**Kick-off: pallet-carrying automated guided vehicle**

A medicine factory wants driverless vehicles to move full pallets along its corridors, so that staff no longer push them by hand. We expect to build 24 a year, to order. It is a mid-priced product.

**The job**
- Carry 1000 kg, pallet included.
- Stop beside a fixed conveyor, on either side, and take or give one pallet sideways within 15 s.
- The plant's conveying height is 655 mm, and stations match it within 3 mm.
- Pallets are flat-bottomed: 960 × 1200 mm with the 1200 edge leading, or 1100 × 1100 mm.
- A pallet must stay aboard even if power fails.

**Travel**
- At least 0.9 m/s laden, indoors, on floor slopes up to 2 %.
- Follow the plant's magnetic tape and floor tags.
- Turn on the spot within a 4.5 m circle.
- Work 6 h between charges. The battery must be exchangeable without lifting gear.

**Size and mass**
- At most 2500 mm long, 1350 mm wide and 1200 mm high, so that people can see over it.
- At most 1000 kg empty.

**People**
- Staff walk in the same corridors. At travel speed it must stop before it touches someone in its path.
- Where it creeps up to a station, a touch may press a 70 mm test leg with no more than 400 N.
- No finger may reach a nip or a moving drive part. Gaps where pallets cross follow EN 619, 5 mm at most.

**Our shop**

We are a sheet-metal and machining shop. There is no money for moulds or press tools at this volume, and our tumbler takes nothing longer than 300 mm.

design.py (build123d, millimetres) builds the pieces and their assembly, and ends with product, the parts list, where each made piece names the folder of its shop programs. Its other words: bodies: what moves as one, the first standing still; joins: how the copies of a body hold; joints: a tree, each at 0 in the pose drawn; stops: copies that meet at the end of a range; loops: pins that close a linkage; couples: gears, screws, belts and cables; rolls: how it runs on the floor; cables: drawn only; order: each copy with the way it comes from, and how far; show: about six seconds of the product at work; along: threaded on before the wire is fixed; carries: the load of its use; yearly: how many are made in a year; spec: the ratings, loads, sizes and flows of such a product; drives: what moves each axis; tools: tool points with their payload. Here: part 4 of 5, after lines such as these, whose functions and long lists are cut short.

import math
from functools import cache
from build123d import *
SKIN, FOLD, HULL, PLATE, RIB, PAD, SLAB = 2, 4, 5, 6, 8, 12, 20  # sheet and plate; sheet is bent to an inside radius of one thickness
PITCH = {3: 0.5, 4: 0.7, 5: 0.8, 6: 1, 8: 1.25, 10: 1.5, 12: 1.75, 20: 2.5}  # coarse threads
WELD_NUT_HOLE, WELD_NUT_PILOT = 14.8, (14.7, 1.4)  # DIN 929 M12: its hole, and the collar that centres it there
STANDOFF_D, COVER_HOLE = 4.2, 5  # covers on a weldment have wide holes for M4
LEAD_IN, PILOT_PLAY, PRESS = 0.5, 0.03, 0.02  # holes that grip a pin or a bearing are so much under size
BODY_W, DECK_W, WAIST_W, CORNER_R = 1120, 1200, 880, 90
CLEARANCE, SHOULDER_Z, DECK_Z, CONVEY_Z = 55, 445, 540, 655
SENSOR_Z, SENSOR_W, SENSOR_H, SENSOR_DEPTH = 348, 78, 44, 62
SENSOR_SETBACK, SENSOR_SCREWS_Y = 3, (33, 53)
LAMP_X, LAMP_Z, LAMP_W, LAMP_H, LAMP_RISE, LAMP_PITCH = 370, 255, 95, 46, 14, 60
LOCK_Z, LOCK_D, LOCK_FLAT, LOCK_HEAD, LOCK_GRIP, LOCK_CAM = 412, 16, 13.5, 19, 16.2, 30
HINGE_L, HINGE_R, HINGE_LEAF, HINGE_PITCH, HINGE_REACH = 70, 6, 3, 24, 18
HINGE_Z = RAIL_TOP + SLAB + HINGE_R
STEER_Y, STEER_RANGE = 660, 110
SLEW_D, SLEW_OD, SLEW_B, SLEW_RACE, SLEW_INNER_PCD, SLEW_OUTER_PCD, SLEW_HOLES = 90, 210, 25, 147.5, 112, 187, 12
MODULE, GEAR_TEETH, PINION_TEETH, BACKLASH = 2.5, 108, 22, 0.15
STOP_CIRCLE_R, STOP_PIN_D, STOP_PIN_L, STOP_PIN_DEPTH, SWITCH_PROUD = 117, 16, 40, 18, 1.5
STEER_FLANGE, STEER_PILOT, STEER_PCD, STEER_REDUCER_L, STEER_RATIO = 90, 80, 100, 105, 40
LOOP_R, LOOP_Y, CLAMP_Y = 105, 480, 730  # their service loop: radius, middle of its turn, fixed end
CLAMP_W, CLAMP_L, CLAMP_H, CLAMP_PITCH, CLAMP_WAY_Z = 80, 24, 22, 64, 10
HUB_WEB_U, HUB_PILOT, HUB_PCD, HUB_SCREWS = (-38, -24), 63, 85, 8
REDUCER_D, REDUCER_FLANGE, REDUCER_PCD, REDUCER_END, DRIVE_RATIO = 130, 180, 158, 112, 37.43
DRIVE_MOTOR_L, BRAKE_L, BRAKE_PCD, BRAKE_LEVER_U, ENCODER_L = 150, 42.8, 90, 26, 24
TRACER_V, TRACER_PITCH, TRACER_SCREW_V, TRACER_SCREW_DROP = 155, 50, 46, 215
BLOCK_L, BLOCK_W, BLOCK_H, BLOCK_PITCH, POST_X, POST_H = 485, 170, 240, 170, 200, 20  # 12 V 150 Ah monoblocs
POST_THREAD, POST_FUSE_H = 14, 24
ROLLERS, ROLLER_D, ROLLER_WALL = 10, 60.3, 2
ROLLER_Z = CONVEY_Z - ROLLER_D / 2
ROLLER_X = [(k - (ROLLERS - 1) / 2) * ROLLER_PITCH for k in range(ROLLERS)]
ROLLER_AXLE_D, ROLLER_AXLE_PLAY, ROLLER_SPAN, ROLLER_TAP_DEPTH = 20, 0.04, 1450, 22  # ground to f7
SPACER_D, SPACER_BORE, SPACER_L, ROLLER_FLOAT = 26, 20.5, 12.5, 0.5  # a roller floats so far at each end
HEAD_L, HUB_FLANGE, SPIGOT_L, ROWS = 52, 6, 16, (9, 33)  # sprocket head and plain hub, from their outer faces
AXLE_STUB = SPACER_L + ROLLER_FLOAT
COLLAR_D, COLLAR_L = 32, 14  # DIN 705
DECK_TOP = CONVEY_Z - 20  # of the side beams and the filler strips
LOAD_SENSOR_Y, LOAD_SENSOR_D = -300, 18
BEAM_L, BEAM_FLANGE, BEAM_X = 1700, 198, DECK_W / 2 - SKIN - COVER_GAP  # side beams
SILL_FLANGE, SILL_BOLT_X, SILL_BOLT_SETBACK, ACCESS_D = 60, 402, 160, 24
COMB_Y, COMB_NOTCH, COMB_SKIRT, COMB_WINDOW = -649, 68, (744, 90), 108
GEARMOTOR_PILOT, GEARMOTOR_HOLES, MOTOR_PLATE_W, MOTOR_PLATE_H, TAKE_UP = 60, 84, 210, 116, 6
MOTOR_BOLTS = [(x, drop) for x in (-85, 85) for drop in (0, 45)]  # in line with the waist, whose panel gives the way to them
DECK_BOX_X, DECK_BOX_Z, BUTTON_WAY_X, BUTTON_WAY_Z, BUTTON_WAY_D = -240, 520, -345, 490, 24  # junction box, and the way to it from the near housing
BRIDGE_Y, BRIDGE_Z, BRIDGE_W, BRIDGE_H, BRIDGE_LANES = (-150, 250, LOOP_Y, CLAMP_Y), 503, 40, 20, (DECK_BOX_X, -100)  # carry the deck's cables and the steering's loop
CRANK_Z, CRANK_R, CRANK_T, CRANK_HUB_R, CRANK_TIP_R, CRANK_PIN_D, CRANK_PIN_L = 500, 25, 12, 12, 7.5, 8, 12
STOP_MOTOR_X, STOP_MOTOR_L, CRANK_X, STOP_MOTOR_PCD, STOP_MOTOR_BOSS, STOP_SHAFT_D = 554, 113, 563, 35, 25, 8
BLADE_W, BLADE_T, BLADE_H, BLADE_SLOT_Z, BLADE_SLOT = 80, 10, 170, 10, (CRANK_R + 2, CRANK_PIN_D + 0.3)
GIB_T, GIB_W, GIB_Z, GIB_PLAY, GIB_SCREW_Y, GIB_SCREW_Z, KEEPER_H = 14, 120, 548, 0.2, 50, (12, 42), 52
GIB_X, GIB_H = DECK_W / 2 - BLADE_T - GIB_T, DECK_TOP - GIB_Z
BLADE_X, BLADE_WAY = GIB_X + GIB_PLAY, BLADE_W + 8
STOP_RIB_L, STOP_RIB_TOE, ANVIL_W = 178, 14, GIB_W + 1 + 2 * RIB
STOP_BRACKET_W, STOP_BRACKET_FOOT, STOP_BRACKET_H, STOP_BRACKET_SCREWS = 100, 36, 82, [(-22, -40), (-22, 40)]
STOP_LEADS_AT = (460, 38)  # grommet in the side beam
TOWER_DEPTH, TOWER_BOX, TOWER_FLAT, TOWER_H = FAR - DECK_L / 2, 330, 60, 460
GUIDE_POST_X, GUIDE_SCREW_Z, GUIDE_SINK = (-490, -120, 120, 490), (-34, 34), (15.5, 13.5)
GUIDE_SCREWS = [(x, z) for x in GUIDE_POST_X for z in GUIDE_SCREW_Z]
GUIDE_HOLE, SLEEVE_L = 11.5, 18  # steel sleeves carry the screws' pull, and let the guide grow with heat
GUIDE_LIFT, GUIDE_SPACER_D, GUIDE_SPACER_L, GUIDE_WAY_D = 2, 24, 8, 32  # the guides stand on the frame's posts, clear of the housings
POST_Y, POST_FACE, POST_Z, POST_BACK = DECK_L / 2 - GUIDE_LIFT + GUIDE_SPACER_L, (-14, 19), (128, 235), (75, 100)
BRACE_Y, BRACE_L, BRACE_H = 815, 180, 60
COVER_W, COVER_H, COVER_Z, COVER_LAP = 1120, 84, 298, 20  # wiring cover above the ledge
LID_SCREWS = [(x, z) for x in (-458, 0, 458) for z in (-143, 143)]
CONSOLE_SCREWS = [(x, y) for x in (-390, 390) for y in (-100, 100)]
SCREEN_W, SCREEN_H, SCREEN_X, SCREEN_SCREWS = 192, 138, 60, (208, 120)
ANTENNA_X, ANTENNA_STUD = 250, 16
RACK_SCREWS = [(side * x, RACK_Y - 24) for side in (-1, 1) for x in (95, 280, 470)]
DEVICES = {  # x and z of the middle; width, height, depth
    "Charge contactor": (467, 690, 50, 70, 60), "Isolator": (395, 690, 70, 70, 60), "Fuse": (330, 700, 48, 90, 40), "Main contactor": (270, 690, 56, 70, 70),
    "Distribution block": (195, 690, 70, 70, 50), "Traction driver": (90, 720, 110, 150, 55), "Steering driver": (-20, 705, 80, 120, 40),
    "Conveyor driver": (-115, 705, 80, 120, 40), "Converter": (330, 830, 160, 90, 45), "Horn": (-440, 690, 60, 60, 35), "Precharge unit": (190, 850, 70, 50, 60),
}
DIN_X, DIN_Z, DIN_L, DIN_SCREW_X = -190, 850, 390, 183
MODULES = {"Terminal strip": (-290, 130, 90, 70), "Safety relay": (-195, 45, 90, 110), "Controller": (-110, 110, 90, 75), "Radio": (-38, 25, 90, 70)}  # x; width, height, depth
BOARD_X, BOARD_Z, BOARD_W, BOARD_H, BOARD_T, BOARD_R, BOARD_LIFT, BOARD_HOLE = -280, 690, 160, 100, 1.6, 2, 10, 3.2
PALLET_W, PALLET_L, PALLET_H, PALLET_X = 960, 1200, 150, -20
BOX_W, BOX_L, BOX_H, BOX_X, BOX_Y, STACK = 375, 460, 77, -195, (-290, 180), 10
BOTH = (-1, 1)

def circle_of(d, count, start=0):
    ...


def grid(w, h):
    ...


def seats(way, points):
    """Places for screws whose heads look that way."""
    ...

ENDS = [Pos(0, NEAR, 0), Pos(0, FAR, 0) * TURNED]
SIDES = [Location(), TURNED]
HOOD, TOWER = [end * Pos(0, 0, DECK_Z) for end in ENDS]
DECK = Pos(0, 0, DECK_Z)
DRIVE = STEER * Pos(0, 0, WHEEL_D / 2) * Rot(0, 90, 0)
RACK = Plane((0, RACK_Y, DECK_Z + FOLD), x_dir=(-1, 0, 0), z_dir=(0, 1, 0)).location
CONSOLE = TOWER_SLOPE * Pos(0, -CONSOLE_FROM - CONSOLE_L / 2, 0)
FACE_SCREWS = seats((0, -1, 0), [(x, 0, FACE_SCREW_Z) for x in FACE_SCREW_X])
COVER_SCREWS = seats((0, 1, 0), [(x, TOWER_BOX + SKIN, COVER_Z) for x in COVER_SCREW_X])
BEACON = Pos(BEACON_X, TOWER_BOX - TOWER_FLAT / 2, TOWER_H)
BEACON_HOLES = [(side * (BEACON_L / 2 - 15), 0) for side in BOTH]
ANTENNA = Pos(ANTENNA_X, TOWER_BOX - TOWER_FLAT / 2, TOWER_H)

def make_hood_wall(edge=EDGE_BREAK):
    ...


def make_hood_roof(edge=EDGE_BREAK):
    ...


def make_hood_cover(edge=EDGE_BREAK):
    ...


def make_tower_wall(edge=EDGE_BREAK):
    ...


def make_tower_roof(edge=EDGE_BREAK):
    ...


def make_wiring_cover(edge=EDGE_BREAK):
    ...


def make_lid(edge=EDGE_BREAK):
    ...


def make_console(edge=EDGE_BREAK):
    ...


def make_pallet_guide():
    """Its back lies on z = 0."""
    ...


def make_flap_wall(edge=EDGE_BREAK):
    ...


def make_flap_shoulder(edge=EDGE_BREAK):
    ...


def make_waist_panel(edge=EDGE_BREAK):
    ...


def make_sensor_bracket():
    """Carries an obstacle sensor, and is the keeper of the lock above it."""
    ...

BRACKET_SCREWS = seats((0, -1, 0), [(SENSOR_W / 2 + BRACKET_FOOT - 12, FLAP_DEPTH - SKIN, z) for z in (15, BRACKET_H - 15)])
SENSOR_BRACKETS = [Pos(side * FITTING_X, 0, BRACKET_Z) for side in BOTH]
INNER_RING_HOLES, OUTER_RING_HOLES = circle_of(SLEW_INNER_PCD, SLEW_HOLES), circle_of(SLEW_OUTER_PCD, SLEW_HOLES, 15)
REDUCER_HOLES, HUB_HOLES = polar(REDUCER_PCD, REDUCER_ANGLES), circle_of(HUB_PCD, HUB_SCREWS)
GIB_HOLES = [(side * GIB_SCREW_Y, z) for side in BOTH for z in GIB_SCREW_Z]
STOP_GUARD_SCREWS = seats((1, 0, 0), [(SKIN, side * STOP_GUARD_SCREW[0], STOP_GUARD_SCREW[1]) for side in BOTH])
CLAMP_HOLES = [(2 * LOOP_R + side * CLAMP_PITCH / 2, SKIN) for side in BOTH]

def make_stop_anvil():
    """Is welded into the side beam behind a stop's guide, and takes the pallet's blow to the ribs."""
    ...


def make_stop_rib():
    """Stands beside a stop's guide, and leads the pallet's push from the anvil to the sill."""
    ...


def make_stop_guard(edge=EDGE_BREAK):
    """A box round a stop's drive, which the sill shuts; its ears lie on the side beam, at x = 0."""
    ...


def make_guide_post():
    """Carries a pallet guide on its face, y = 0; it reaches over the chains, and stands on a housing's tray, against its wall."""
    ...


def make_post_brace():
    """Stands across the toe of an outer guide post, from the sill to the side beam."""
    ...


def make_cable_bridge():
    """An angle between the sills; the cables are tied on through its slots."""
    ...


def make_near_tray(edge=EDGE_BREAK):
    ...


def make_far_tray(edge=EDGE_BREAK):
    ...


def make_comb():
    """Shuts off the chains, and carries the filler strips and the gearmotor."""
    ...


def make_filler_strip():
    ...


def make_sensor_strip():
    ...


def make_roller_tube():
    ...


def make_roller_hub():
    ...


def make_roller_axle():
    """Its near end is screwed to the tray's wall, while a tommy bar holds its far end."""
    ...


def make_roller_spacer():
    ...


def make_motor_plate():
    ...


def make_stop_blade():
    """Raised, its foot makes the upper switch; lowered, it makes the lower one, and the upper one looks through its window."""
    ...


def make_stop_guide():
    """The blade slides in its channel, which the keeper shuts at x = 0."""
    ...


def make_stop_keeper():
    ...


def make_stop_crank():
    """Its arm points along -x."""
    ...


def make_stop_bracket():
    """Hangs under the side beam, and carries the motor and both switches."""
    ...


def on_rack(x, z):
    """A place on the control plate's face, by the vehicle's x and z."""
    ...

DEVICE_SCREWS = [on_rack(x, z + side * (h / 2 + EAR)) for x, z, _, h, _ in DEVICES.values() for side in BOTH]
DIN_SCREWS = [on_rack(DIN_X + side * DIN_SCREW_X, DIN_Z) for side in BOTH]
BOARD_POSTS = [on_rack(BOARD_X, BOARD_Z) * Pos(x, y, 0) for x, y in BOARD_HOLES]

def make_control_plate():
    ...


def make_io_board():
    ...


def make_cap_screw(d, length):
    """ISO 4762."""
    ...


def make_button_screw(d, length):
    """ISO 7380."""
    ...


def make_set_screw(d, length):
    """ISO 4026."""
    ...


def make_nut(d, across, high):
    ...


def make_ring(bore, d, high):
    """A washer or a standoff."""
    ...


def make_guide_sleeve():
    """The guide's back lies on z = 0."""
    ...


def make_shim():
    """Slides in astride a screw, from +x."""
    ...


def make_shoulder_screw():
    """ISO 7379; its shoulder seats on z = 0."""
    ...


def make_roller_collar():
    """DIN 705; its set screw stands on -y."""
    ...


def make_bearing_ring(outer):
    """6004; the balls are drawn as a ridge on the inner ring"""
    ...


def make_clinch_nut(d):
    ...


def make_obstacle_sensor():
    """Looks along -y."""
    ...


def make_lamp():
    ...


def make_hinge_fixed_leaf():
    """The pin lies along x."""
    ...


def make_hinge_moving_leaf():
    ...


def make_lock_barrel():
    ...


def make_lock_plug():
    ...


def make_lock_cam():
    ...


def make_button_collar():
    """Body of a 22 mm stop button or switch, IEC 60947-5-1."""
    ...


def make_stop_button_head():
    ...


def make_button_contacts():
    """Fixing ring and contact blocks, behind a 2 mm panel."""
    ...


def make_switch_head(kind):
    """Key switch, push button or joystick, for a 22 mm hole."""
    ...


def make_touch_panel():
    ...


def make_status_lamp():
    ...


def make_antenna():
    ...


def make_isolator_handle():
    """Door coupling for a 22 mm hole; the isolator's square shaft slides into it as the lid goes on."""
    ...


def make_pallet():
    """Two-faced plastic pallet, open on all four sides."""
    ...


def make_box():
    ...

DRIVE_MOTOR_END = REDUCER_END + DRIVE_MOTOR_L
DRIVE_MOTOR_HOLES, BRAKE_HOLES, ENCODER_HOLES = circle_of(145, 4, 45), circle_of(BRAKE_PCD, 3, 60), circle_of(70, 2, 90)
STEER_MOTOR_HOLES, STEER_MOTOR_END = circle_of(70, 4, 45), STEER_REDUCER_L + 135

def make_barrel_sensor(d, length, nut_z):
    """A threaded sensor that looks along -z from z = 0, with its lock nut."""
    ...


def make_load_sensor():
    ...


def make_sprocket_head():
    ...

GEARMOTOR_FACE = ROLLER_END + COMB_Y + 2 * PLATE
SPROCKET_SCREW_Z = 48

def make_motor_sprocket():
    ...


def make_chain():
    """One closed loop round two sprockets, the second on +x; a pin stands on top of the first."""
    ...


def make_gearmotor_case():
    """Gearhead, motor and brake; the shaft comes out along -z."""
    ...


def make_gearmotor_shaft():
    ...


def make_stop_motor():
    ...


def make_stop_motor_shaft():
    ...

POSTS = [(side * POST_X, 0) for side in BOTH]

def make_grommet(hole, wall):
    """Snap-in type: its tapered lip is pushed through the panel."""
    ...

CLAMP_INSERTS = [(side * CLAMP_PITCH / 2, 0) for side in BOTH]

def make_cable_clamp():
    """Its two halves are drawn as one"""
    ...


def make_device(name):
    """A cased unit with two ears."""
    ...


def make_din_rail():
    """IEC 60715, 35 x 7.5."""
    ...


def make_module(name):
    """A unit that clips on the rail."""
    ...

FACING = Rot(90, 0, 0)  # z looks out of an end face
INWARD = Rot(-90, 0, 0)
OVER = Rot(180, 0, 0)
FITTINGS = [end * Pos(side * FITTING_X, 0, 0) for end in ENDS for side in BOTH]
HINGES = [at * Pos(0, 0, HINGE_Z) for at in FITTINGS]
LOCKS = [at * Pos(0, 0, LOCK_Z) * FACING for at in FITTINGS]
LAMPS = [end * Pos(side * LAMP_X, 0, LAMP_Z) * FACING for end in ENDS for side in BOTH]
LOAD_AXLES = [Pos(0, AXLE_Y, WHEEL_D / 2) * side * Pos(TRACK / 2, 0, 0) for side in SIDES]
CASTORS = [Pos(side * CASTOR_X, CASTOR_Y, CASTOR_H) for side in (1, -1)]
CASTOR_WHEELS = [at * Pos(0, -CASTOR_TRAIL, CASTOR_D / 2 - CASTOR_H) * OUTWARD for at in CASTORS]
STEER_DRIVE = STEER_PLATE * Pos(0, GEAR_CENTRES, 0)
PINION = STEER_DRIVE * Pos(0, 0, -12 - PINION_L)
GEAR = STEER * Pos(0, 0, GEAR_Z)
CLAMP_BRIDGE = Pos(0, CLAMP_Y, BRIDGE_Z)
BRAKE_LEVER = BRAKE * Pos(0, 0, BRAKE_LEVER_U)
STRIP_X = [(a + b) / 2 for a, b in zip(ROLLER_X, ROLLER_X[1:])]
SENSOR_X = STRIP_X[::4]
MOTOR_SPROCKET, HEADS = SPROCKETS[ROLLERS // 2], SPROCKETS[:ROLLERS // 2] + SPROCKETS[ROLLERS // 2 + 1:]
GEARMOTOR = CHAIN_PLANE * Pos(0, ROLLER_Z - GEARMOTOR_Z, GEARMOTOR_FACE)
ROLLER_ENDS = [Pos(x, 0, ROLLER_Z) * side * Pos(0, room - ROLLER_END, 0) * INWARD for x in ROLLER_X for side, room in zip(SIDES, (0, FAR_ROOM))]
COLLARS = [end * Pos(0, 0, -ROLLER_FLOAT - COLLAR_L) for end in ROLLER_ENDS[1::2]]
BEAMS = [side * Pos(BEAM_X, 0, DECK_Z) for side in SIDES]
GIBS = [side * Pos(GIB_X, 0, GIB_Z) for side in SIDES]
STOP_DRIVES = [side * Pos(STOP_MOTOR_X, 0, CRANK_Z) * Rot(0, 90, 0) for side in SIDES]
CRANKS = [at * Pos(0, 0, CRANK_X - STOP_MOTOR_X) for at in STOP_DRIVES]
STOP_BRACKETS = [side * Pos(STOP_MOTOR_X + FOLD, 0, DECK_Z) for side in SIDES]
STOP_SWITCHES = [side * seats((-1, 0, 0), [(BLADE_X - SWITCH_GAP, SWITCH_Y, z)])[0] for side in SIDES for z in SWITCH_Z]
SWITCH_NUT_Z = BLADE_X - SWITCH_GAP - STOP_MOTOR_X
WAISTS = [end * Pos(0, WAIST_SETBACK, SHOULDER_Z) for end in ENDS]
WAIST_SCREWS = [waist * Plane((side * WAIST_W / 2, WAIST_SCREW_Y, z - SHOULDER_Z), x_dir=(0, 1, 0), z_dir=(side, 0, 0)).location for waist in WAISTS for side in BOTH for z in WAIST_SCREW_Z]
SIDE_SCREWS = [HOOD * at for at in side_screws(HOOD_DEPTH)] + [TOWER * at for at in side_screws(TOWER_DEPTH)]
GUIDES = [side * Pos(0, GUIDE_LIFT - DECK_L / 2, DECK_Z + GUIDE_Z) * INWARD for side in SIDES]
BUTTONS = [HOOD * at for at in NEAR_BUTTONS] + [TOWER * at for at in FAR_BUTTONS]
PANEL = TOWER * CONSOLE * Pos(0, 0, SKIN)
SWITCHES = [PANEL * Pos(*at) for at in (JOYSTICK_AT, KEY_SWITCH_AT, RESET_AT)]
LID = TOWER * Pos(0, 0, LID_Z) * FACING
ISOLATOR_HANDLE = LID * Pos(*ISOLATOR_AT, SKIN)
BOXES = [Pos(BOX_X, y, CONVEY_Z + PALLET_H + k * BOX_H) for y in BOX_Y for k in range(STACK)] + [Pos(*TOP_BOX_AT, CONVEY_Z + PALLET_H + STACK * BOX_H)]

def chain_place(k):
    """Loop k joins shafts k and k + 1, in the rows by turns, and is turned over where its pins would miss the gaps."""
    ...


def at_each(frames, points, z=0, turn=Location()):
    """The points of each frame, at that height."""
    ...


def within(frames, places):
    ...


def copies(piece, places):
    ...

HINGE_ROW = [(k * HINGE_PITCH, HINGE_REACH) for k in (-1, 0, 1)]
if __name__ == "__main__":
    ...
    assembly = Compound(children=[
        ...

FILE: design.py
        *copies(make_stop_anvil(), within(SIDES, [Pos(GIB_X + GIB_T, 0, DECK_Z)])),  # Stop anvil
        *copies(make_stop_rib(), at_each(BEAMS, [(0, side * (ANVIL_W - RIB) / 2) for side in BOTH])),  # Stop rib
        *copies(make_stop_guard(), BEAMS),  # Stop guard
        *copies(make_button_screw(4, 6), within(BEAMS, STOP_GUARD_SCREWS)),  # Stop guard screw
        *copies(make_grommet(BUTTON_WAY_D, FOLD), at_each(SIDES, [STOP_LEADS_AT], DECK_Z)),  # Beam grommet
        *copies(make_cable_bridge(), [Pos(0, y, BRIDGE_Z) for y in BRIDGE_Y]),  # Cable bridge
        CLAMP_BRIDGE * Pos(2 * LOOP_R, SKIN, 0) * make_cable_clamp(),  # Cable clamp-1
        *copies(make_cap_screw(5, 25), at_each([CLAMP_BRIDGE], CLAMP_HOLES, -SKIN, OVER)),  # Clamp screw
        HOOD * make_near_tray(),  # Near tray-1
        TOWER * make_far_tray(),  # Far tray-1
        DECK * Pos(0, COMB_Y, 0) * make_comb(),  # Comb-1
        *copies(make_guide_post(), at_each(SIDES, [(x, -POST_Y) for x in GUIDE_POST_X], DECK_Z)),  # Guide post
        *copies(make_post_brace(), at_each(SIDES, [(side * (BEAM_X - FOLD - BRACE_L / 2), -BRACE_Y) for side in BOTH], DECK_Z + FOLD)),  # Post brace
        HOOD * Pos(BUTTON_WAY_X, SILL_BOLT_SETBACK, 0) * make_grommet(BUTTON_WAY_D, FOLD),  # Tray grommet-1
        Pos(BUTTON_WAY_X, COMB_Y, BUTTON_WAY_Z) * INWARD * make_grommet(BUTTON_WAY_D, PLATE),  # Comb grommet-1
        *copies(make_filler_strip(), [Pos(x, COMB_Y + PLATE, DECK_TOP) for x in STRIP_X if x not in SENSOR_X]),  # Filler strip
        *copies(make_sensor_strip(), [Pos(x, COMB_Y + PLATE, DECK_TOP) for x in SENSOR_X]),  # Sensor strip
        *copies(make_load_sensor(), [Pos(x, LOAD_SENSOR_Y, DECK_TOP) for x in SENSOR_X]),  # Load sensor
        *copies(make_nut(LOAD_SENSOR_D, 24, 4), [Pos(x, LOAD_SENSOR_Y, DECK_TOP - SKIN) * OVER for x in SENSOR_X]),  # Load sensor nut
        *copies(make_roller_tube(), within(HEADS, [Pos(0, 0, HEAD_L)])),  # Roller tube
        *copies(make_sprocket_head(), HEADS),  # Sprocket head
        *copies(make_roller_hub(), ROLLER_ENDS[1::2]),  # Roller hub
        *copies(make_bearing_ring(outer=True), ROLLER_ENDS),  # Roller bearing outer ring
        *copies(make_bearing_ring(outer=False), ROLLER_ENDS),  # Roller bearing inner ring
        *copies(make_roller_axle(), within(ROLLER_ENDS[::2], [Pos(0, 0, -AXLE_STUB)])),  # Roller axle
        *copies(make_roller_spacer(), within(ROLLER_ENDS[::2], [Pos(0, 0, -SPACER_L)])),  # Roller spacer
        *copies(make_roller_collar(), COLLARS),  # Roller collar
        *copies(make_set_screw(6, 8), within(COLLARS, seats((0, -1, 0), [(0, -(ROLLER_AXLE_D - ROLLER_AXLE_PLAY) / 2 - 8, COLLAR_L / 2)]))),  # Collar screw
        *copies(make_cap_screw(10, 20), within(ROLLER_ENDS[::2], [Pos(0, 0, -AXLE_STUB - FOLD) * OVER])),  # Roller screw
        *copies(make_chain(), [chain_place(k) for k in range(ROLLERS)]),  # Chain
        GEARMOTOR * Pos(0, 0, -PLATE) * make_motor_plate(),  # Motor plate-1
        *copies(make_ring(8.4, 16, 1.6), at_each([GEARMOTOR], MOTOR_BOLTS, -2 * PLATE, OVER)),  # Motor plate washer
        *copies(make_cap_screw(8, 16), at_each([GEARMOTOR], MOTOR_BOLTS, -2 * PLATE - 1.6, OVER)),  # Motor plate screw
        GEARMOTOR * make_gearmotor_case(),  # Conveyor gearmotor-1
        MOTOR_SPROCKET * Pos(0, 0, GEARMOTOR_FACE) * make_gearmotor_shaft(),  # Conveyor shaft-1
        *copies(make_cap_screw(8, 20), at_each([GEARMOTOR], grid(GEARMOTOR_HOLES, GEARMOTOR_HOLES), -PLATE, OVER)),  # Gearmotor screw
        MOTOR_SPROCKET * make_motor_sprocket(),  # Motor sprocket-1
        MOTOR_SPROCKET * seats((-1, 0, 0), [(-22, 0, SPROCKET_SCREW_Z)])[0] * make_set_screw(6, 12),  # Sprocket set screw-1
        *copies(make_stop_guide(), GIBS),  # Stop guide
        *copies(make_stop_keeper(), GIBS),  # Stop keeper
        *copies(make_button_screw(6, 30), within(GIBS, seats((1, 0, 0), [(GIB_T + BLADE_T, y, z) for y, z in GIB_HOLES]))),  # Stop guide screw
        *copies(make_barrel_sensor(8, 40, SWITCH_NUT_Z), STOP_SWITCHES),  # Stop switch
        *copies(make_stop_blade(), within(SIDES, [Pos(BLADE_X, 0, CRANK_Z + CRANK_R)])),  # Stop blade
        *copies(make_stop_bracket(), STOP_BRACKETS),  # Stop bracket
        *copies(make_cap_screw(5, 8), at_each(STOP_BRACKETS, STOP_BRACKET_SCREWS, -FOLD, OVER)),  # Stop bracket screw
        *copies(make_stop_motor(), STOP_DRIVES),  # Stop motor
        *copies(make_stop_motor_shaft(), STOP_DRIVES),  # Stop motor shaft
        *copies(make_button_screw(4, 10), at_each(STOP_DRIVES, circle_of(STOP_MOTOR_PCD, 4, 45), FOLD)),  # Stop motor screw
        *copies(make_stop_crank(), CRANKS),  # Stop crank
        *copies(make_shoulder_screw(), at_each(CRANKS, [(-CRANK_R, 0)], CRANK_T)),  # Crank pin
        *copies(make_set_screw(4, 8), within(CRANKS, seats((1, 0, 0), [(11, 0, CRANK_T / 2)]))),  # Crank set screw
        RACK * make_control_plate(),  # Control plate-1
        *copies(make_cap_screw(4, 8), at_each([DECK], RACK_SCREWS, 2 * FOLD)),  # Control plate screw
        RACK * on_rack(*DEVICES["Charge contactor"][:2]) * make_device("Charge contactor"),  # Charge contactor-1
        RACK * on_rack(*DEVICES["Isolator"][:2]) * make_device("Isolator"),  # Isolator-1
        RACK * on_rack(*DEVICES["Fuse"][:2]) * make_device("Fuse"),  # Fuse-1
        RACK * on_rack(*DEVICES["Main contactor"][:2]) * make_device("Main contactor"),  # Main contactor-1
        RACK * on_rack(*DEVICES["Distribution block"][:2]) * make_device("Distribution block"),  # Distribution block-1
        RACK * on_rack(*DEVICES["Traction driver"][:2]) * make_device("Traction driver"),  # Traction driver-1
        RACK * on_rack(*DEVICES["Steering driver"][:2]) * make_device("Steering driver"),  # Steering driver-1
        RACK * on_rack(*DEVICES["Conveyor driver"][:2]) * make_device("Conveyor driver"),  # Conveyor driver-1
        RACK * on_rack(*DEVICES["Converter"][:2]) * make_device("Converter"),  # Converter-1
        RACK * on_rack(*DEVICES["Horn"][:2]) * make_device("Horn"),  # Horn-1
        RACK * on_rack(*DEVICES["Precharge unit"][:2]) * make_device("Precharge unit"),  # Precharge unit-1
        *copies(make_cap_screw(4, 6), [RACK * at * Pos(0, 0, 2) for at in DEVICE_SCREWS]),  # Device screw
        RACK * on_rack(DIN_X, DIN_Z) * make_din_rail(),  # DIN rail-1
        *copies(make_button_screw(4, 6), [RACK * at * Pos(0, 0, 1) for at in DIN_SCREWS]),  # Rail screw
        RACK * on_rack(MODULES["Terminal strip"][0], DIN_Z) * make_module("Terminal strip"),  # Terminal strip-1
        RACK * on_rack(MODULES["Safety relay"][0], DIN_Z) * make_module("Safety relay"),  # Safety relay-1
        RACK * on_rack(MODULES["Controller"][0], DIN_Z) * make_module("Controller"),  # Controller-1
        RACK * on_rack(MODULES["Radio"][0], DIN_Z) * make_module("Radio"),  # Radio-1
        *copies(make_ring(3, STANDOFF_D, FOLD + BOARD_LIFT), [RACK * at * Pos(0, 0, -FOLD) for at in BOARD_POSTS]),  # Board standoff
        RACK * on_rack(BOARD_X, BOARD_Z) * Pos(0, 0, BOARD_LIFT) * make_io_board(),  # IO board-1
        *copies(make_cap_screw(3, 8), [RACK * at * Pos(0, 0, BOARD_LIFT + BOARD_T) for at in BOARD_POSTS]),  # Board screw
        *copies(make_waist_panel(), WAISTS),  # Waist panel
        *copies(make_button_screw(4, 8), WAIST_SCREWS),  # Waist screw
        HOOD * make_hood_wall(),  # Hood wall-1
        HOOD * make_hood_roof(),  # Hood roof-1
        HOOD * make_hood_cover(),  # Hood cover-1
        TOWER * make_tower_wall(),  # Tower wall-1
        TOWER * make_tower_roof(),  # Tower roof-1
        *copies(make_button_screw(4, 8), within([HOOD * Pos(0, -SKIN, 0), TOWER], FACE_SCREWS)),  # Face screw
        *copies(make_button_screw(4, 8), SIDE_SCREWS),  # Side screw
        *copies(make_shim(), within(SIDE_SCREWS + WAIST_SCREWS, [Pos(0, 0, -SKIN)])),  # Shim
        *copies(make_pallet_guide(), GUIDES),  # Pallet guide
        *copies(make_ring(10 - PRESS, GUIDE_SPACER_D, GUIDE_SPACER_L), at_each(GUIDES, GUIDE_SCREWS, -GUIDE_SPACER_L)),  # Guide spacer
        *copies(make_guide_sleeve(), at_each(GUIDES, GUIDE_SCREWS)),  # Guide sleeve
        *copies(make_cap_screw(6, 35), at_each(GUIDES, GUIDE_SCREWS, SLEEVE_L)),  # Guide screw
        *copies(make_button_collar(), BUTTONS),  # Stop button collar
        *copies(make_stop_button_head(), BUTTONS),  # Stop button head
        *copies(make_button_contacts(), BUTTONS),  # Stop button contacts
        TOWER * Pos(0, TOWER_BOX, COVER_Z) * INWARD * make_wiring_cover(),  # Wiring cover-1
        *copies(make_clinch_nut(5), [TOWER * at * Pos(0, 0, -2 * SKIN) * OVER for at in COVER_SCREWS]),  # Cover nut
        *copies(make_button_screw(5, 8), within([TOWER], COVER_SCREWS)),  # Cover screw
        TOWER * CONSOLE * make_console(),  # Console-1
        *copies(make_clinch_nut(5), at_each([PANEL], CONSOLE_SCREWS, -2 * SKIN, OVER)),  # Console nut
        *copies(make_button_screw(5, 8), at_each([PANEL], CONSOLE_SCREWS)),  # Console screw
        PANEL * Pos(SCREEN_X, 0, 0) * make_touch_panel(),  # Touch panel-1
        *copies(make_button_screw(4, 6), at_each([PANEL * Pos(SCREEN_X, 0, 0)], grid(*SCREEN_SCREWS), -SKIN, OVER)),  # Touch panel screw
        SWITCHES[0] * make_switch_head("joystick"),  # Joystick-1
        SWITCHES[1] * make_switch_head("key"),  # Key switch-1
        SWITCHES[2] * make_switch_head("button"),  # Reset button-1
        SWITCHES[0] * make_button_contacts(),  # Joystick contacts-1
        SWITCHES[1] * make_button_contacts(),  # Key switch contacts-1
        SWITCHES[2] * make_button_contacts(),  # Reset button contacts-1
        TOWER * BEACON * make_status_lamp(),  # Status lamp-1
        *copies(make_clinch_nut(4), at_each([TOWER * BEACON], BEACON_HOLES, -SKIN, OVER)),  # Status lamp nut
        *copies(make_button_screw(4, 8), at_each([TOWER * BEACON], BEACON_HOLES, 4)),  # Status lamp screw
        TOWER * ANTENNA * make_antenna(),  # Antenna-1
        TOWER * ANTENNA * Pos(0, 0, -SKIN) * OVER * make_nut(ANTENNA_STUD, 22, 5),  # Antenna nut-1
        LID * make_lid(),  # Lid-1
        *copies(make_clinch_nut(5), at_each([LID], LID_SCREWS, -SKIN, OVER)),  # Lid nut
        *copies(make_button_screw(5, 8), at_each([LID], LID_SCREWS, SKIN)),  # Lid screw
        ISOLATOR_HANDLE * make_isolator_handle(),  # Isolator handle-1
        ISOLATOR_HANDLE * Pos(0, 0, -SKIN) * OVER * make_nut(22, 28, 6),  # Isolator handle nut-1
        *copies(make_sensor_bracket(), within(ENDS, SENSOR_BRACKETS)),  # Sensor bracket
        *copies(make_cap_screw(5, 8), within(within(ENDS, SENSOR_BRACKETS), BRACKET_SCREWS)),  # Sensor bracket screw
        *copies(make_obstacle_sensor(), within(FITTINGS, [Pos(0, 0, SENSOR_Z)])),  # Obstacle sensor
        *copies(make_cap_screw(4, 10), within(FITTINGS, seats((1, 0, 0), [(SENSOR_W / 2 + SKIN, y, SENSOR_Z) for y in SENSOR_SCREWS_Y]))),  # Sensor screw
        *copies(make_flap_wall(), ENDS),  # Flap wall
        *copies(make_flap_shoulder(), within(ENDS, [Pos(0, 0, SHOULDER_Z)])),  # Flap shoulder
        *copies(make_lamp(), LAMPS),  # Lamp
        *copies(make_button_screw(4, 10), at_each(LAMPS, [(side * LAMP_PITCH / 2, 0) for side in BOTH], -SKIN, OVER)),  # Lamp screw
        *copies(make_hinge_fixed_leaf(), HINGES),  # Hinge fixed leaf
        *copies(make_hinge_moving_leaf(), HINGES),  # Hinge moving leaf
        *copies(make_button_screw(4, 10), at_each(HINGES, HINGE_ROW, HINGE_LEAF - HINGE_R)),  # Hinge foot screw
        *copies(make_button_screw(4, 6), at_each(within(HINGES, [FACING]), HINGE_ROW)),  # Hinge flap screw
        *copies(make_lock_barrel(), LOCKS),  # Lock barrel
        *copies(make_lock_plug(), LOCKS),  # Lock plug
        *copies(make_nut(LOCK_D, 19, 2.5), within(LOCKS, [Pos(0, 0, -SKIN - 2.5)])),  # Lock nut
        *copies(make_lock_cam(), LOCKS),  # Lock cam
        Pos(PALLET_X, 0, CONVEY_Z) * make_pallet(),  # Pallet-1
        *copies(make_box(), BOXES),  # Box
    ])


# The product
ORANGE = "#ff8410 paint"
S235, S355, DC01, C45 = "mild steel S235", "structural steel S355", "steel DC01", "steel C45"
UP, DOWN, RIGHT, LEFT, AHEAD, BACK = (0, 0, 1), (0, 0, -1), (1, 0, 0), (-1, 0, 0), (0, 1, 0), (0, -1, 0)
ACROSS, ALONG = (RIGHT, LEFT), (BACK, AHEAD)  # outward, in the order of SIDES and of ENDS


def run(name, last, first=1):
    return [f"{name}-{k}" for k in range(first, last + 1)]


def share(name, count, k):
    """The k-th lot of that many copies."""
    return run(name, count * k, count * (k - 1) + 1)


def ones(*names, k=1):
    return [f"{name}-{k}" for name in names]


def point(frame, x=0, y=0, z=0):
    return [round(v, 3) for v in (frame * Pos(x, y, z)).position]


def way_of(frame, x=0, y=0, z=1):
    return [round(v, 4) for v in (frame * Pos(x, y, z)).position - frame.position]


def made(material, finish, *names):
    return {name: {"folder": name.lower().replace(" ", "_"), "material": material, "finish": finish} for name in names}


def standard(sizes, **more):
    return {name: {"bought": size, **more} for size, names in sizes.items() for name in names.split(", ")}


def unit(bought, *parts):
    """Parts of a bought unit: name, material, finish, grams and threads."""
    return {name: {"bought": bought, "material": material, "finish": finish, "grams": grams, **({"threads": threads} if threads else {})} for name, material, finish, grams, *threads in parts}


def thread(d, start, end, male=False, pitch=None):
    return {"male": male, "d": d, "pitch": pitch or PITCH[d], "from": start, "to": end}


def tapped(d, points, z0, z1):
    return [thread(d, (x, y, z0), (x, y, z1)) for x, y in points]


def barrel(d, z0, z1, male=True, pitch=1):
    return thread(d, (0, 0, z0), (0, 0, z1), male, pitch)


def panel_switch(bought, name, finish, grams):
    return unit(bought, (name, "PA6", finish, grams, barrel(22, -13, 0, pitch=1.5)), (f"{name} contacts", "PA6", "grey plastic", 32, barrel(22, -13, -SKIN, False, 1.5)))


def hinge(name, on, at, axis, **more):
    return {"name": name, "type": "hinge", "on": on, "moves": name, "at": at, "axis": axis, **more}


def slide(name, at, axis, ends, **more):
    return {"name": name, "type": "slide", "on": "frame", "moves": name, "at": at, "axis": axis, "range": ends, **more}


def joined(how, piece, *others):
    return [[other, piece, how] for other in others]


def times(way, length):
    return [length * v for v in way]


def put(what, way=None, travel=60, **more):
    return {"put": [what] if isinstance(what, str) else what, **({"from": way, "travel": travel} if way else {}), **more}


def aside(name, steps, way=None, travel=60, **more):
    """A group that is built on the bench, and then put in."""
    return [{"group": name, "steps": steps}, put("@" + name, way, travel, **more)]


PIECES = {
    **made(S235, ORANGE, "Left side plate", "Right side plate", "Floor plate", "Bay bulkhead", "End bulkhead", "Top plate", "Axle plate", "Castor shelf", "Mounting plate", "Mounting rib",
           "Bumper rail", "Hinge block", "Sill", "Near tray", "Far tray", "Comb", "Stop rib", "Jack pad", "Tray rail", "Guide post", "Post brace"),
    **made(S355, ORANGE, "Right side beam", "Left side beam", "Stop anvil"),
    **made(S355, "zinc steel", "Stop blade"),
    **made(DC01, ORANGE, "Filler strip", "Sensor strip", "Hood wall", "Hood roof", "Hood cover", "Tower wall", "Tower roof", "Flap wall", "Flap shoulder", "Waist panel",
           "Wiring cover", "Lid", "Battery hatch", "Drive hatch", "Stop guard", "Cable bridge"),
    **made(DC01, "light grey paint", "Console"),
    **made(DC01, "black paint", "Sensor bracket"),
    **made(DC01, "dark grey paint", "Cable floor"),
    **made(S235, "dark grey paint", "Fork cheek", "Bracket top", "Bracket web", "Battery tray", "Battery strap"),
    **made(S235, "zinc steel", "Steering plate", "Bumper carrier", "Tray latch", "Roller tube", "Roller hub", "Roller spacer", "Motor plate", "Stop crank", "Control plate",
           "Stop bracket", "Stop keeper", "Tray bar"),
    **made(S235, "steel", "Roller axle"),
    **made(C45, "blackened steel", "Load axle", "Ring gear", "Pinion", "Drive hub"),
    **made("aluminium 5052-H32", "aluminium", "Guide sensor bracket"),
    **made("acetal (POM)", "#1f5fd0 plastic", "Pallet guide"),
    **made("acetal (POM)", "white plastic", "Stop guide"),
    **made("foam", "#34363a rubber", "Bumper foam"),
    **made("foam", "black rubber", "Battery packer", "Bumper core"),
    **made("FR4", "green", "IO board"),

    **standard({  # every screw in metal goes in with medium threadlocker
        "ISO4762 M3x8": "Encoder screw, Board screw", "ISO4762 M4x6": "Device screw", "ISO4762 M4x8": "Junction screw, Control plate screw", "ISO4762 M4x10": "Link screw, Sensor screw, Tray screw",
        "ISO4762 M5x8": "Sensor bracket screw, Track screw, Stop bracket screw", "ISO4762 M5x10": "Reader screw, Charging screw", "ISO4762 M5x12": "Guide sensor screw, Latch screw",
        "ISO4762 M5x16": "Steering motor screw", "ISO4762 M5x25": "Clamp screw", "ISO4762 M5x30": "Socket screw", "ISO4762 M5x55": "Brake screw",
        "ISO4762 M6x10": "Bumper screw", "ISO4762 M6x16": "Guide bracket screw, Handle screw", "ISO4762 M6x25": "Steering reducer screw",
        "ISO4762 M8x16": "Castor screw, Motor plate screw", "ISO4762 M8x20": "Gearmotor screw", "ISO4762 M8x25": "Traction motor screw", "ISO4762 M8x30": "Slewing screw, Wheel reducer screw",
        "ISO4762 M8x35": "Gear screw", "ISO4762 M10x20": "Steering stop screw, Roller screw", "ISO4762 M10x30": "Hub screw, Unit bolt", "ISO4762 M10x40": "Bracket screw",
        "ISO4762 M12x20": "Fork bolt, Sill bolt",
        "ISO7380 M4x6": "Rail screw, Touch panel screw, Stop guard screw", "ISO7380 M4x8": "Status lamp screw, Strap screw, Waist screw, Side screw",
        "ISO7380 M4x10": "Hinge foot screw, Lamp screw, Stop motor screw", "ISO7380 M5x8": "Console screw, Lid screw, Hatch screw", "ISO7380 M6x30": "Stop guide screw", "ISO7380 M8x20": "Pinion screw",
        "ISO4026 M3x3": "Encoder set screw", "ISO4026 M4x8": "Crank set screw", "ISO4026 M6x8": "Collar screw", "ISO4026 M6x12": "Sprocket set screw",
        "ISO2338 10x24": "Fork dowel, Unit dowel", "ISO2338 10x30": "Bracket dowel", "ISO2338 12x20": "Deck pin", "ISO2338 16x40": "Steering stop pin",
        "ISO7089 M8": "Motor plate washer", "ISO7089 M20": "Axle washer", "ISO7040 M20": "Axle nut",
        "CLINCH M4": "Status lamp nut", "CLINCH M5": "Cover nut, Console nut, Lid nut", "STANDOFF M3x14": "Board standoff", "BEARING 6004": "Roller bearing outer ring, Roller bearing inner ring"}),
    **standard({"ISO7380 M4x6": "Hinge flap screw", "ISO7380 M4x8": "Face screw", "ISO4762 M6x35": "Guide screw"}, finish="stainless steel"),
    **standard({"ISO7380 M5x8": "Cover screw"}, finish=ORANGE),
    **unit("shoulder screw 8 x 12, M6, ISO 7379, 12.9", ("Crank pin", "alloy steel 12.9", "blackened steel", 12, barrel(6, -2.6, -11))),
    **unit("washer DIN 440 R, 9 x 28 x 3", ("Pinion washer", "steel", "zinc steel", 13)),
    **unit("set collar DIN 705 A, 20 x 32 x 14", ("Roller collar", "steel", "zinc steel", 50, thread(6, (0, -COLLAR_D / 2, COLLAR_L / 2), (0, -ROLLER_AXLE_D / 2, COLLAR_L / 2)))),
    **unit("slotted shim 14 x 25 x 2, picked from a set of 0.5 to 4", ("Shim", "stainless steel", "stainless steel", 5)),
    **unit("hexagon weld nut M12, DIN 929", ("Weld nut", "steel", ORANGE, 15, barrel(12, -WELD_NUT_PILOT[1], 10, False, PITCH[12]))),
    **unit("rubber grommet for a 50 mm hole, 5 mm panel", ("Grommet", "rubber", "black rubber", 10)),
    **unit("rubber grommet for a 24 mm hole, 4 mm panel", ("Tray grommet", "rubber", "black rubber", 3), ("Beam grommet", "rubber", "black rubber", 3)),
    **unit("rubber grommet for a 24 mm hole, 6 mm panel", ("Comb grommet", "rubber", "black rubber", 3)),
    **unit("rubber grommet for a 16 mm hole, 10 mm panel", ("Bumper grommet", "rubber", "black rubber", 2)),
    **unit("split rubber cable bush for a 70 mm hole, ways of 14, 6, 5 and 5", ("Cable bush", "rubber", "black rubber", 100)),
    **unit("cable clamp block with brass inserts, ways of 14, 6, 5 and 5", ("Cable clamp", "PA6", "black plastic", 45, *tapped(5, CLAMP_INSERTS, CLAMP_WAY_Z, CLAMP_H))),
    **unit("flanged spacer sleeve 6.2 x 10 x 26", ("Guide sleeve", "steel", "zinc steel", 11)),
    **unit("spacer ring 10 x 24 x 8", ("Guide spacer", "steel", "zinc steel", 23)),
    **unit("safety switching strip 1040 mm, 24 V, four-wire", ("Switching strip", "rubber EPDM", "black rubber", 250)),
    **unit("heavy-duty wheel 250 x 60, polyurethane on cast iron, two 6205, 1200 kg", ("Load wheel centre", "cast iron", "grey paint", 5107), ("Load wheel tread", "polyurethane", "#a03020 plastic", 697),
           ("Load wheel bearings", "bearing steel", "steel", 316)),
    **unit("sprung swivel castor, top plate 102 x 84, 125 x 38 polyurethane, 250 kg; spring 600 N at 190 high, 30 N/mm, on its buffer 8 mm higher",
           ("Castor plate", "steel", "zinc steel", 550), ("Castor fork", "steel", "zinc steel", 1150), ("Castor wheel", "polyurethane", "#a03020 plastic", 600)),
    **unit("bolted crossed roller bearing 90 x 210 x 25, static 76.8 kN", ("Slewing outer ring", "bearing steel", "ground steel", 3041),
           ("Slewing inner ring", "bearing steel", "ground steel", 1859, *tapped(8, INNER_RING_HOLES, 0, SLEW_B))),
    **unit("inductive proximity switch M12, 4 mm range, 24 V, PNP, with lock nut", ("Steering switch", "brass", "nickel", 30, barrel(12, 0, SLAB + SWITCH_PROUD))),
    **unit("planetary reducer 90 mm, 40:1, 120 N m", ("Steering reducer case", "steel", "black paint", 2400, *tapped(5, STEER_MOTOR_HOLES, STEER_REDUCER_L, STEER_REDUCER_L - 12)),
           ("Steering reducer output", "steel", "steel", 1000, *tapped(8, [(0, 0)], -58, -39)), ("Steering reducer input", "steel", "steel", 250)),
    **unit("servo motor 48 V 400 W, 1.27 N m, 3000 rpm, with absolute encoder", ("Steering motor", "aluminium", "black paint", 1100), ("Steering rotor", "steel", "steel", 400)),
    **unit("planetary wheel reducer 37.43:1, 400 N m, sealed, wheel load 1500 kg",
           ("Wheel reducer case", "cast iron", "dark grey paint", 8000, *tapped(8, DRIVE_MOTOR_HOLES, REDUCER_END, REDUCER_END - 18)),
           ("Wheel reducer output", "steel", "steel", 4000, *tapped(10, HUB_HOLES, HUB_WEB_U[1], HUB_WEB_U[1] + 20)), ("Wheel reducer input", "steel", "steel", 340)),
    **unit("servo motor 48 V 1.5 kW, 5 N m, 3000 rpm, with rear shaft and iron end shield", ("Traction motor", "cast iron", "black paint", 6500, *tapped(5, BRAKE_HOLES, DRIVE_MOTOR_END, DRIVE_MOTOR_END - 14)),
           ("Traction rotor", "steel", "steel", 2800)),
    **unit("spring-applied brake 8 N m, 24 V, bore 14, 103 x 42.8, with varistor and monitored latching hand release", ("Brake body", S235, "zinc steel", 1356, *tapped(3, ENCODER_HOLES, BRAKE_L, BRAKE_L - 8)),
           ("Brake disc", "steel", "black", 144), ("Brake lever", "steel", "zinc steel", 90)),
    **unit("incremental safety encoder 58 mm, 2500 lines, 5 V, hollow shaft 14", ("Encoder case", "aluminium", "aluminium", 130), ("Encoder disc", "steel", "steel", 45, thread(3, (11, 0, 5), (7, 0, 5)))),
    **unit("polyurethane press-on tyre 250 x 100, steel band, bore 190, 1500 kg", ("Drive tyre", "polyurethane", "#a03020 plastic", 4800)),
    **unit("magnetic guide sensor 180 mm, 24 V, CAN", ("Guide sensor", "aluminium", "black paint", 300, *[thread(5, (side * TRACER_PITCH / 2, 0, 0), (side * TRACER_PITCH / 2, 10, 0)) for side in BOTH])),
    **unit("RFID floor marker reader 24 V, CAN", ("Marker reader", "PBT", "yellow plastic", 230)),
    **unit("optical station link 24 V, 8 bits each way, CAN", ("Station link", "PC", "black plastic", 35)),
    **unit("charging contact plate, 2 poles, 48 V 60 A", ("Charging block", "PA6", "#d8d4c4 plastic", 110), ("Charging bar", "copper", "nickel", 21)),
    **unit("junction box 24 V, 12 keyed M12 sockets of 4 A, trunk plug M23, 19 poles of 8 A", ("Junction box", "PA6", "grey plastic", 280)),
    **unit("roller track 1060 x 40, 400 kg", ("Roller track", "steel", "zinc steel", 2600)),
    **unit("sealed lead-acid traction battery 12 V 150 Ah", ("Battery", "PP", "dark grey plastic", 44000, *tapped(8, POSTS, BLOCK_H + POST_H, BLOCK_H + POST_H - POST_THREAD))),
    **unit("battery terminal fuse 150 A 80 V, M8 stud", ("Battery fuse", "PA6", "red plastic", 60, barrel(8, 2 - POST_THREAD, 0, pitch=PITCH[8]))),
    **unit("battery connector 175 A, 2 poles, keyed for 48 V, with pull", ("Battery socket", "PC", "blue plastic", 150), ("Battery plug", "PC", "blue plastic", 160)),
    **unit("bridge handle, 120 between its holes, 1500 N", ("Tray handle", "PA6-GF30", "black plastic", 70)),
    **unit("diffuse photo sensor M18, 24 V, with flange and nut", ("Load sensor", "PBT", "black plastic", 30, barrel(LOAD_SENSOR_D, -50, 0)),
           ("Load sensor nut", "brass", "nickel", 8, barrel(LOAD_SENSOR_D, 0, 4, False))),
    **unit("weld-in twin sprocket head for 60.3 roller tube, 08B-1, 15 teeth, seat for 6004", ("Sprocket head", S235, "zinc steel", 560)),
    **unit("roller chain 08B-1, simplex, 34 pitches", ("Chain", "steel", "steel", 300)),
    **unit("twin sprocket 08B-1, 15 teeth, bore 20, keyway 6", ("Motor sprocket", C45, "blackened steel", 730, thread(6, (-23.5, 0, SPROCKET_SCREW_Z), (-10, 0, SPROCKET_SCREW_Z)))),
    **unit("brushless gear motor 48 V 300 W, 60:1, 50 rpm, 48 N m, with 24 V brake", ("Conveyor gearmotor", "aluminium", "grey paint", 6400, *tapped(8, grid(GEARMOTOR_HOLES, GEARMOTOR_HOLES), 0, 16)),
           ("Conveyor shaft", C45, "steel", 650)),
    **unit("inductive proximity switch M8, 2 mm range, 24 V, PNP, with lock nut", ("Stop switch", "stainless steel", "steel", 14, barrel(8, 0, SWITCH_NUT_Z))),
    **unit("DC gear motor 42 mm, 100:1, 24 V 2.8 A, 60 rpm, 5 N m", ("Stop motor", "steel", "steel", 690, *tapped(4, circle_of(STOP_MOTOR_PCD, 4, 45), 0, -8)), ("Stop motor shaft", C45, "steel", 12)),
    **unit("DC contactor 48 V 80 A, 24 V coil", ("Charge contactor", "PA6", "black plastic", 380)),
    **unit("battery isolator switch 48 V 150 A, with 6 mm extension shaft", ("Isolator", "PA6", "red plastic", 330)),
    **unit("door coupling handle for a 6 mm shaft, 22 mm hole, lockable", ("Isolator handle", "PA6", "red plastic", 90, barrel(22, -24, 0, pitch=1.5)),
           ("Isolator handle nut", "PA6", "black plastic", 3, barrel(22, 0, 6, False, 1.5))),
    **unit("precharge unit 48 V, 22 ohm 50 W, with output for a contactor's 24 V coil", ("Precharge unit", "aluminium", "aluminium", 220)),
    **unit("fuse holder 80 V, 3 ways: 100 A drives, 50 A charging, 10 A control", ("Fuse", "PA6", "black plastic", 150)),
    **unit("DC contactor 48 V 150 A, 24 V coil, with mirror contact", ("Main contactor", "PA6", "black plastic", 600)),
    **unit("distribution block, 2 poles, 160 A, with 80, 25 and 20 A branch fuses", ("Distribution block", "PA6", "grey plastic", 320)),
    **unit("servo driver 48 V, 50 A rated, 100 A peak, CAN, safe torque off, encoder output", ("Traction driver", "aluminium", "black paint", 1100)),
    **unit("servo driver 48 V, 15 A rated, 35 A peak, CAN, safe torque off, 24 V inputs", ("Steering driver", "aluminium", "black paint", 450)),
    **unit("brushless motor driver 48 V, 10 A rated, 20 A peak, CAN, safe torque off, 24 V brake output", ("Conveyor driver", "aluminium", "black paint", 420)),
    **unit("DC converter 48 V to 24 V, 350 W, with remote on and cut-off at 42 V", ("Converter", "aluminium", "aluminium", 900)),
    **unit("melody horn 24 V 5 W", ("Horn", "ABS", "light grey plastic", 120)),
    **unit("top hat rail 35 x 7.5, 390 long", ("DIN rail", "steel", "zinc steel", 140)),
    **unit("rail terminal strip, 78 plug-in ways in three tiers, 24 V 16 A, fused", ("Terminal strip", "PA6", "grey plastic", 600)),
    **unit("configurable safety relay 24 V, 10 two-channel inputs, speed monitor, 4 safe outputs, 3 contacts of 6 A", ("Safety relay", "PA6", "yellow plastic", 300)),
    **unit("programmable controller 24 V 10 W, 16 inputs, 4 outputs of 2 A, 2 CAN, RS-485 and 2 Ethernet ports", ("Controller", "ABS", "dark grey plastic", 450)),
    **unit("wireless LAN client 24 V 4 W, with antenna socket", ("Radio", "ABS", "light grey plastic", 160)),
    **unit("wireless LAN puck antenna, M16 stud, with coaxial lead", ("Antenna", "ASA", "black plastic", 70, barrel(ANTENNA_STUD, -14, 0, pitch=1.5)),
           ("Antenna nut", "brass", "nickel", 9, barrel(ANTENNA_STUD, 0, 5, False, 1.5))),
    **unit("emergency stop button 22 mm, metal collar, 40 mm mushroom, latching, 2 NC 24 V", ("Stop button collar", "zinc", "chrome", 40, barrel(22, -13, 0, pitch=1.5)),
           ("Stop button head", "PA6", "#e0301c plastic", 14), ("Stop button contacts", "PA6", "grey plastic", 32, barrel(22, -13, -SKIN, False, 1.5))),
    **unit("touch panel 7 inch, 24 V 7 W, with brass inserts", ("Touch panel", "ABS", "black plastic", 600, *tapped(4, grid(*SCREEN_SCREWS), 0, 5))),
    **panel_switch("joystick switch 22 mm, 4 ways, 24 V", "Joystick", "black plastic", 45),
    **panel_switch("key selector switch 22 mm, off, hand, automatic, 24 V", "Key switch", "black plastic", 60),
    **panel_switch("push button 22 mm, 24 V", "Reset button", "blue plastic", 20),
    **unit("LED status lamp 24 V 2 W", ("Status lamp", "PC", "#c8c8c0 plastic", 35)),
    **unit("infrared safety area sensor 24 V 3 W, IEC 61496 type 3, two safe outputs, stop zone 1 m, warning zone 3 m", ("Obstacle sensor", "PC", "#17171a plastic", 220,
           *[thread(4, (SENSOR_W / 2, y, 0), (SENSOR_W / 2 - 9, y, 0)) for y in SENSOR_SCREWS_Y])),
    **unit("oval LED marker lamp, amber, 24 V 2 W", ("Lamp", "PC", "#ff4a10 plastic", 60, *tapped(4, [(side * LAMP_PITCH / 2, 0) for side in BOTH], 0, 9))),
    **unit("torque hinge 70, stainless steel, 7 N m, stops at 90 degrees", ("Hinge fixed leaf", "stainless steel 304", "stainless steel", 83),
           ("Hinge moving leaf", "stainless steel 304", "stainless steel", 57, *[thread(4, (x, SKIN, z), (x, SKIN + HINGE_LEAF, z)) for x, z in HINGE_ROW])),
    **unit("quarter-turn cam lock M16, grip 16, cam 30, keyed alike", ("Lock barrel", "zinc", "chrome", 12, barrel(LOCK_D, -16, 0)), ("Lock plug", "zinc", "chrome", 9),
           ("Lock nut", "steel", "zinc steel", 2, barrel(LOCK_D, 0, 2.5, False)), ("Lock cam", "steel", "zinc steel", 8)),
    "Pallet": {"bought": "plastic pallet 960 x 1200 x 150", "material": "HDPE", "finish": "#f09a9a plastic", "grams": 18000, "prop": True},
    "Box": {"bought": "corrugated plastic box 375 x 460 x 77", "material": "PP", "finish": "#35b0ff plastic", "grams": 400, "prop": True},
}

PAIR, FOUR, TEN = (1, 2), range(1, 5), range(1, ROLLERS + 1)
ON_RACK = ones(*DEVICES)
SIDE_BEAMS = ones("Right side beam", "Left side beam")
GUIDE_FIXINGS = len(GUIDE_SCREWS)
STOPS_DOWN = {"crank 1": 180, "crank 2": 180}
CHAINED = [(f"roller {k}", f"Sprocket head-{k}") for k in TEN]
CHAINED.insert(ROLLERS // 2, ("conveyor", "Motor sprocket-1"))

BODIES = {
    "frame": ["Left side plate-1"],
    "steering": [*ones("Slewing inner ring", "Ring gear", "Steering stop pin", "Bracket top", "Bracket web", "Wheel reducer case", "Traction motor", "Brake body", "Encoder case", "Guide sensor bracket",
                       "Guide sensor", "Cable floor", "Cable bush"), *run("Gear screw", SLEW_HOLES), *run("Bracket dowel", 2), *run("Bracket screw", 6), *run("Wheel reducer screw", 8), *run("Traction motor screw", 4),
                 *run("Brake screw", 3), *run("Encoder screw", 2), *run("Guide sensor screw", 2), *run("Guide bracket screw", 2)],
    "drive wheel": [*ones("Wheel reducer output", "Drive hub", "Drive tyre"), *run("Hub screw", HUB_SCREWS)],
    "traction rotor": ones("Wheel reducer input", "Traction rotor", "Brake disc", "Encoder disc", "Encoder set screw"),
    "brake lever": ["Brake lever-1"],
    "pinion": ones("Steering reducer output", "Pinion", "Pinion washer", "Pinion screw"),
    "steering rotor": ones("Steering reducer input", "Steering rotor"),
    **{f"load wheel {k}": ones("Load wheel centre", "Load wheel tread", k=k) for k in PAIR},
    **{f"castor {k}": [f"Castor fork-{k}"] for k in PAIR},
    **{f"castor wheel {k}": [f"Castor wheel-{k}"] for k in PAIR},
    "conveyor": ones("Conveyor shaft", "Motor sprocket", "Sprocket set screw"),
    **{f"roller {k}": [*ones("Roller tube", "Sprocket head", "Roller hub", k=k), *share("Roller bearing outer ring", 2, k)] for k in TEN},
    **{f"crank {k}": ones("Stop motor shaft", "Stop crank", "Crank pin", "Crank set screw", k=k) for k in PAIR},
    **{f"blade {k}": [f"Stop blade-{k}"] for k in PAIR},
    **{f"flap {k}": [*ones("Flap wall", "Flap shoulder", k=k), *share("Lamp", 2, k), *share("Lamp screw", 4, k), *share("Hinge moving leaf", 2, k), *share("Hinge flap screw", 6, k),
                     *share("Lock barrel", 2, k), *share("Lock nut", 2, k)] for k in PAIR},
    **{f"lock {k}": ones("Lock plug", "Lock cam", k=k) for k in FOUR},
    **{f"stop button {k}": [f"Stop button head-{k}"] for k in FOUR},
    "pallet": ["Pallet-1", *run("Box", len(BOXES))],
}

JOINS = [
    *[join for k, side in enumerate(ones("Left side plate", "Right side plate")) for join in joined(
        "weld", side, *ones("Floor plate", "Top plate", "Axle plate", "Mounting plate"), f"Castor shelf-{2 - k}", *run("Bay bulkhead", 2), *run("End bulkhead", 2), *run("Mounting rib", 2), *run("Bumper rail", 2))],
    *joined("weld", "Floor plate-1", *run("Bay bulkhead", 2)),
    *joined("weld", "Top plate-1", *run("Bay bulkhead", 2), *run("End bulkhead", 2), *run("Mounting rib", 2), *run("Weld nut", 4), *run("Deck pin", 2)),
    *joined("weld", "Mounting plate-1", *run("Mounting rib", 2)),
    *joined("weld", "Bay bulkhead-1", "Tray rail-2", *run("Jack pad", 4, 3)),
    *joined("weld", "Bay bulkhead-2", "Tray rail-1", *run("Jack pad", 2)),
    *joined("weld", "Left side plate-1", "Jack pad-1", "Jack pad-4"),
    *joined("weld", "Right side plate-1", "Jack pad-2", "Jack pad-3"),
    *joined("press", "Axle plate-1", *run("Fork dowel", 4)),
    *joined("press", "Mounting plate-1", *run("Unit dowel", 2)),
    *[["Tray bar-1", rail, "rests"] for rail in run("Tray rail", 2)],
    *joined("weld", "End bulkhead-1", "Axle plate-1", "Bumper rail-1"),
    *joined("weld", "End bulkhead-2", *run("Castor shelf", 2), "Bumper rail-2"),
    *[[f"Hinge block-{k}", f"Bumper rail-{(k + 1) // 2}", "weld"] for k in FOUR],
    *[join for k in PAIR for join in joined("glue", f"Bumper foam-{k}", *ones("Bumper carrier", "Switching strip", k=k), *share("Bumper core", 2, k))],
    *joined("press", "Ring gear-1", "Steering stop pin-1", *run("Bracket dowel", 2), "Cable bush-1"),
    *joined("weld", "Bracket top-1", "Bracket web-1", "Cable floor-1"),
    ["Drive tyre-1", "Drive hub-1", "press"],
    *joined("glue", "Battery tray-1", *run("Battery packer", 4)),
    *[join for k, tray in zip(PAIR, ones("Near tray", "Far tray")) for join in joined("weld", tray, *run("Sill", 2), *SIDE_BEAMS, *share("Guide post", 4, k), *share("Post brace", 2, k))],
    *[[f"Post brace-{k}", other, "weld"] for k, post, beam in zip(FOUR, (1, 4, 5, 8), (1, 0, 0, 1)) for other in (f"Guide post-{post}", SIDE_BEAMS[beam])],
    *[join for k, beam in zip(PAIR, SIDE_BEAMS) for join in joined("weld", beam, *ones("Sill", "Stop anvil", k=k), *share("Stop rib", 2, k), "Comb-1")],
    *[join for k in PAIR for join in joined("weld", f"Stop anvil-{k}", *share("Stop rib", 2, k)) + joined("weld", f"Sill-{k}", *run("Cable bridge", 4))],
    *[join for end in ones("Comb", "Far tray") for join in joined("weld", end, *run("Filler strip", 6), *run("Sensor strip", 3))],
    *[join for k in TEN for join in joined("weld", f"Roller tube-{k}", *ones("Sprocket head", "Roller hub", k=k))],
    *[[f"Roller bearing outer ring-{2 * k - 1 + end}", f"{seat}-{k}", "press"] for k in TEN for end, seat in enumerate(("Sprocket head", "Roller hub"))],
    *joined("press", "Control plate-1", *run("Board standoff", 6)),
    *joined("snap", "DIN rail-1", *ones(*MODULES)),
    *[[f"{housing} roof-1", f"{housing} wall-1", "weld"] for housing in ("Hood", "Tower")],
    *[[f"Flap shoulder-{k}", f"Flap wall-{k}", "weld"] for k in PAIR],
    *[[f"Guide spacer-{k}", f"Guide sleeve-{k}", "press"] for k in range(1, 2 * GUIDE_FIXINGS + 1)],
    *joined("press", "Tower roof-1", *run("Cover nut", 4), *run("Console nut", 4), *run("Status lamp nut", 2)),
    *joined("press", "Tower wall-1", *run("Lid nut", 6)),
    *[[f"Box-{k}", f"Box-{k - 1}" if k % STACK != 1 else "Pallet-1", "rests"] for k in range(1, 2 * STACK + 1)],
    [f"Box-{len(BOXES)}", f"Box-{2 * STACK}", "rests"],
]

JOINTS = [
    hinge("steering", "frame", point(GEAR), UP, range=[-STEER_RANGE, STEER_RANGE]),
    hinge("pinion", "frame", point(PINION), UP),
    hinge("steering rotor", "frame", point(STEER_DRIVE, z=STEER_REDUCER_L), UP),
    hinge("drive wheel", "steering", point(DRIVE), RIGHT),
    hinge("traction rotor", "steering", point(DRIVE, z=REDUCER_END), RIGHT),
    hinge("brake lever", "steering", point(BRAKE_LEVER), UP, range=[0, 10], holds_by=ones("Brake lever", "Brake body")),
    *[hinge(f"load wheel {k}", "frame", point(at), RIGHT) for k, at in zip(PAIR, LOAD_AXLES)],
    *[hinge(f"castor {k}", "frame", point(at, z=-18), UP) for k, at in zip(PAIR, CASTORS)],
    *[hinge(f"castor wheel {k}", f"castor {k}", point(at), RIGHT) for k, at in zip(PAIR, CASTOR_WHEELS)],
    hinge("conveyor", "frame", point(GEARMOTOR), AHEAD),
    *[hinge(f"roller {k}", "frame", (x, 0, ROLLER_Z), AHEAD) for k, x in zip(TEN, ROLLER_X)],
    *[hinge(f"crank {k}", "frame", point(at), way_of(at), range=[0, 180]) for k, at in zip(PAIR, STOP_DRIVES)],
    *[slide(f"blade {k}", point(side, BLADE_X + BLADE_T / 2, 0, CRANK_Z + CRANK_R), UP, [-2 * CRANK_R, 0]) for k, side in zip(PAIR, SIDES)],
    slide("pallet", (PALLET_X, 0, CONVEY_Z), RIGHT, [0, DECK_W], loose=True, after=STOPS_DOWN),
    *[hinge(f"flap {k}", "frame", point(end, z=HINGE_Z), way_of(end, 1, 0, 0), range=[0, 90], holds_by=ones("Hinge moving leaf", "Hinge fixed leaf", k=2 * k),
            after={f"lock {2 * k - 1}": 90, f"lock {2 * k}": 90}) for k, end in zip(PAIR, ENDS)],
    *[hinge(f"lock {k}", f"flap {(k + 1) // 2}", point(at), way_of(at, z=-1), range=[0, 90], holds_by=ones("Lock plug", "Lock barrel", k=k)) for k, at in zip(FOUR, LOCKS)],
    *[slide(f"stop button {k}", point(at, z=10), way_of(at, z=-1), [0, 5], holds_by=ones("Stop button head", "Stop button collar", k=k)) for k, at in zip(FOUR, BUTTONS)],
]

COUPLES = [
    {"follows": "pinion", "drive": "steering", "ratio": -GEAR_TEETH / PINION_TEETH, "between": ["Pinion-1", "Ring gear-1"]},
    {"follows": "steering rotor", "drive": "pinion", "ratio": STEER_RATIO, "between": ones("Steering reducer input", "Steering reducer output"), "unit": True},
    {"follows": "traction rotor", "drive": "drive wheel", "ratio": DRIVE_RATIO, "between": ones("Wheel reducer input", "Wheel reducer output"), "unit": True},
    *[{"follows": outer[0], "drive": inner[0], "between": [outer[1], inner[1]], "belt": f"Chain-{k}", "ratio": 1}
      for k in TEN for outer, inner in [CHAINED[k - 1:k + 1][::1 if k <= ROLLERS // 2 else -1]]],
]
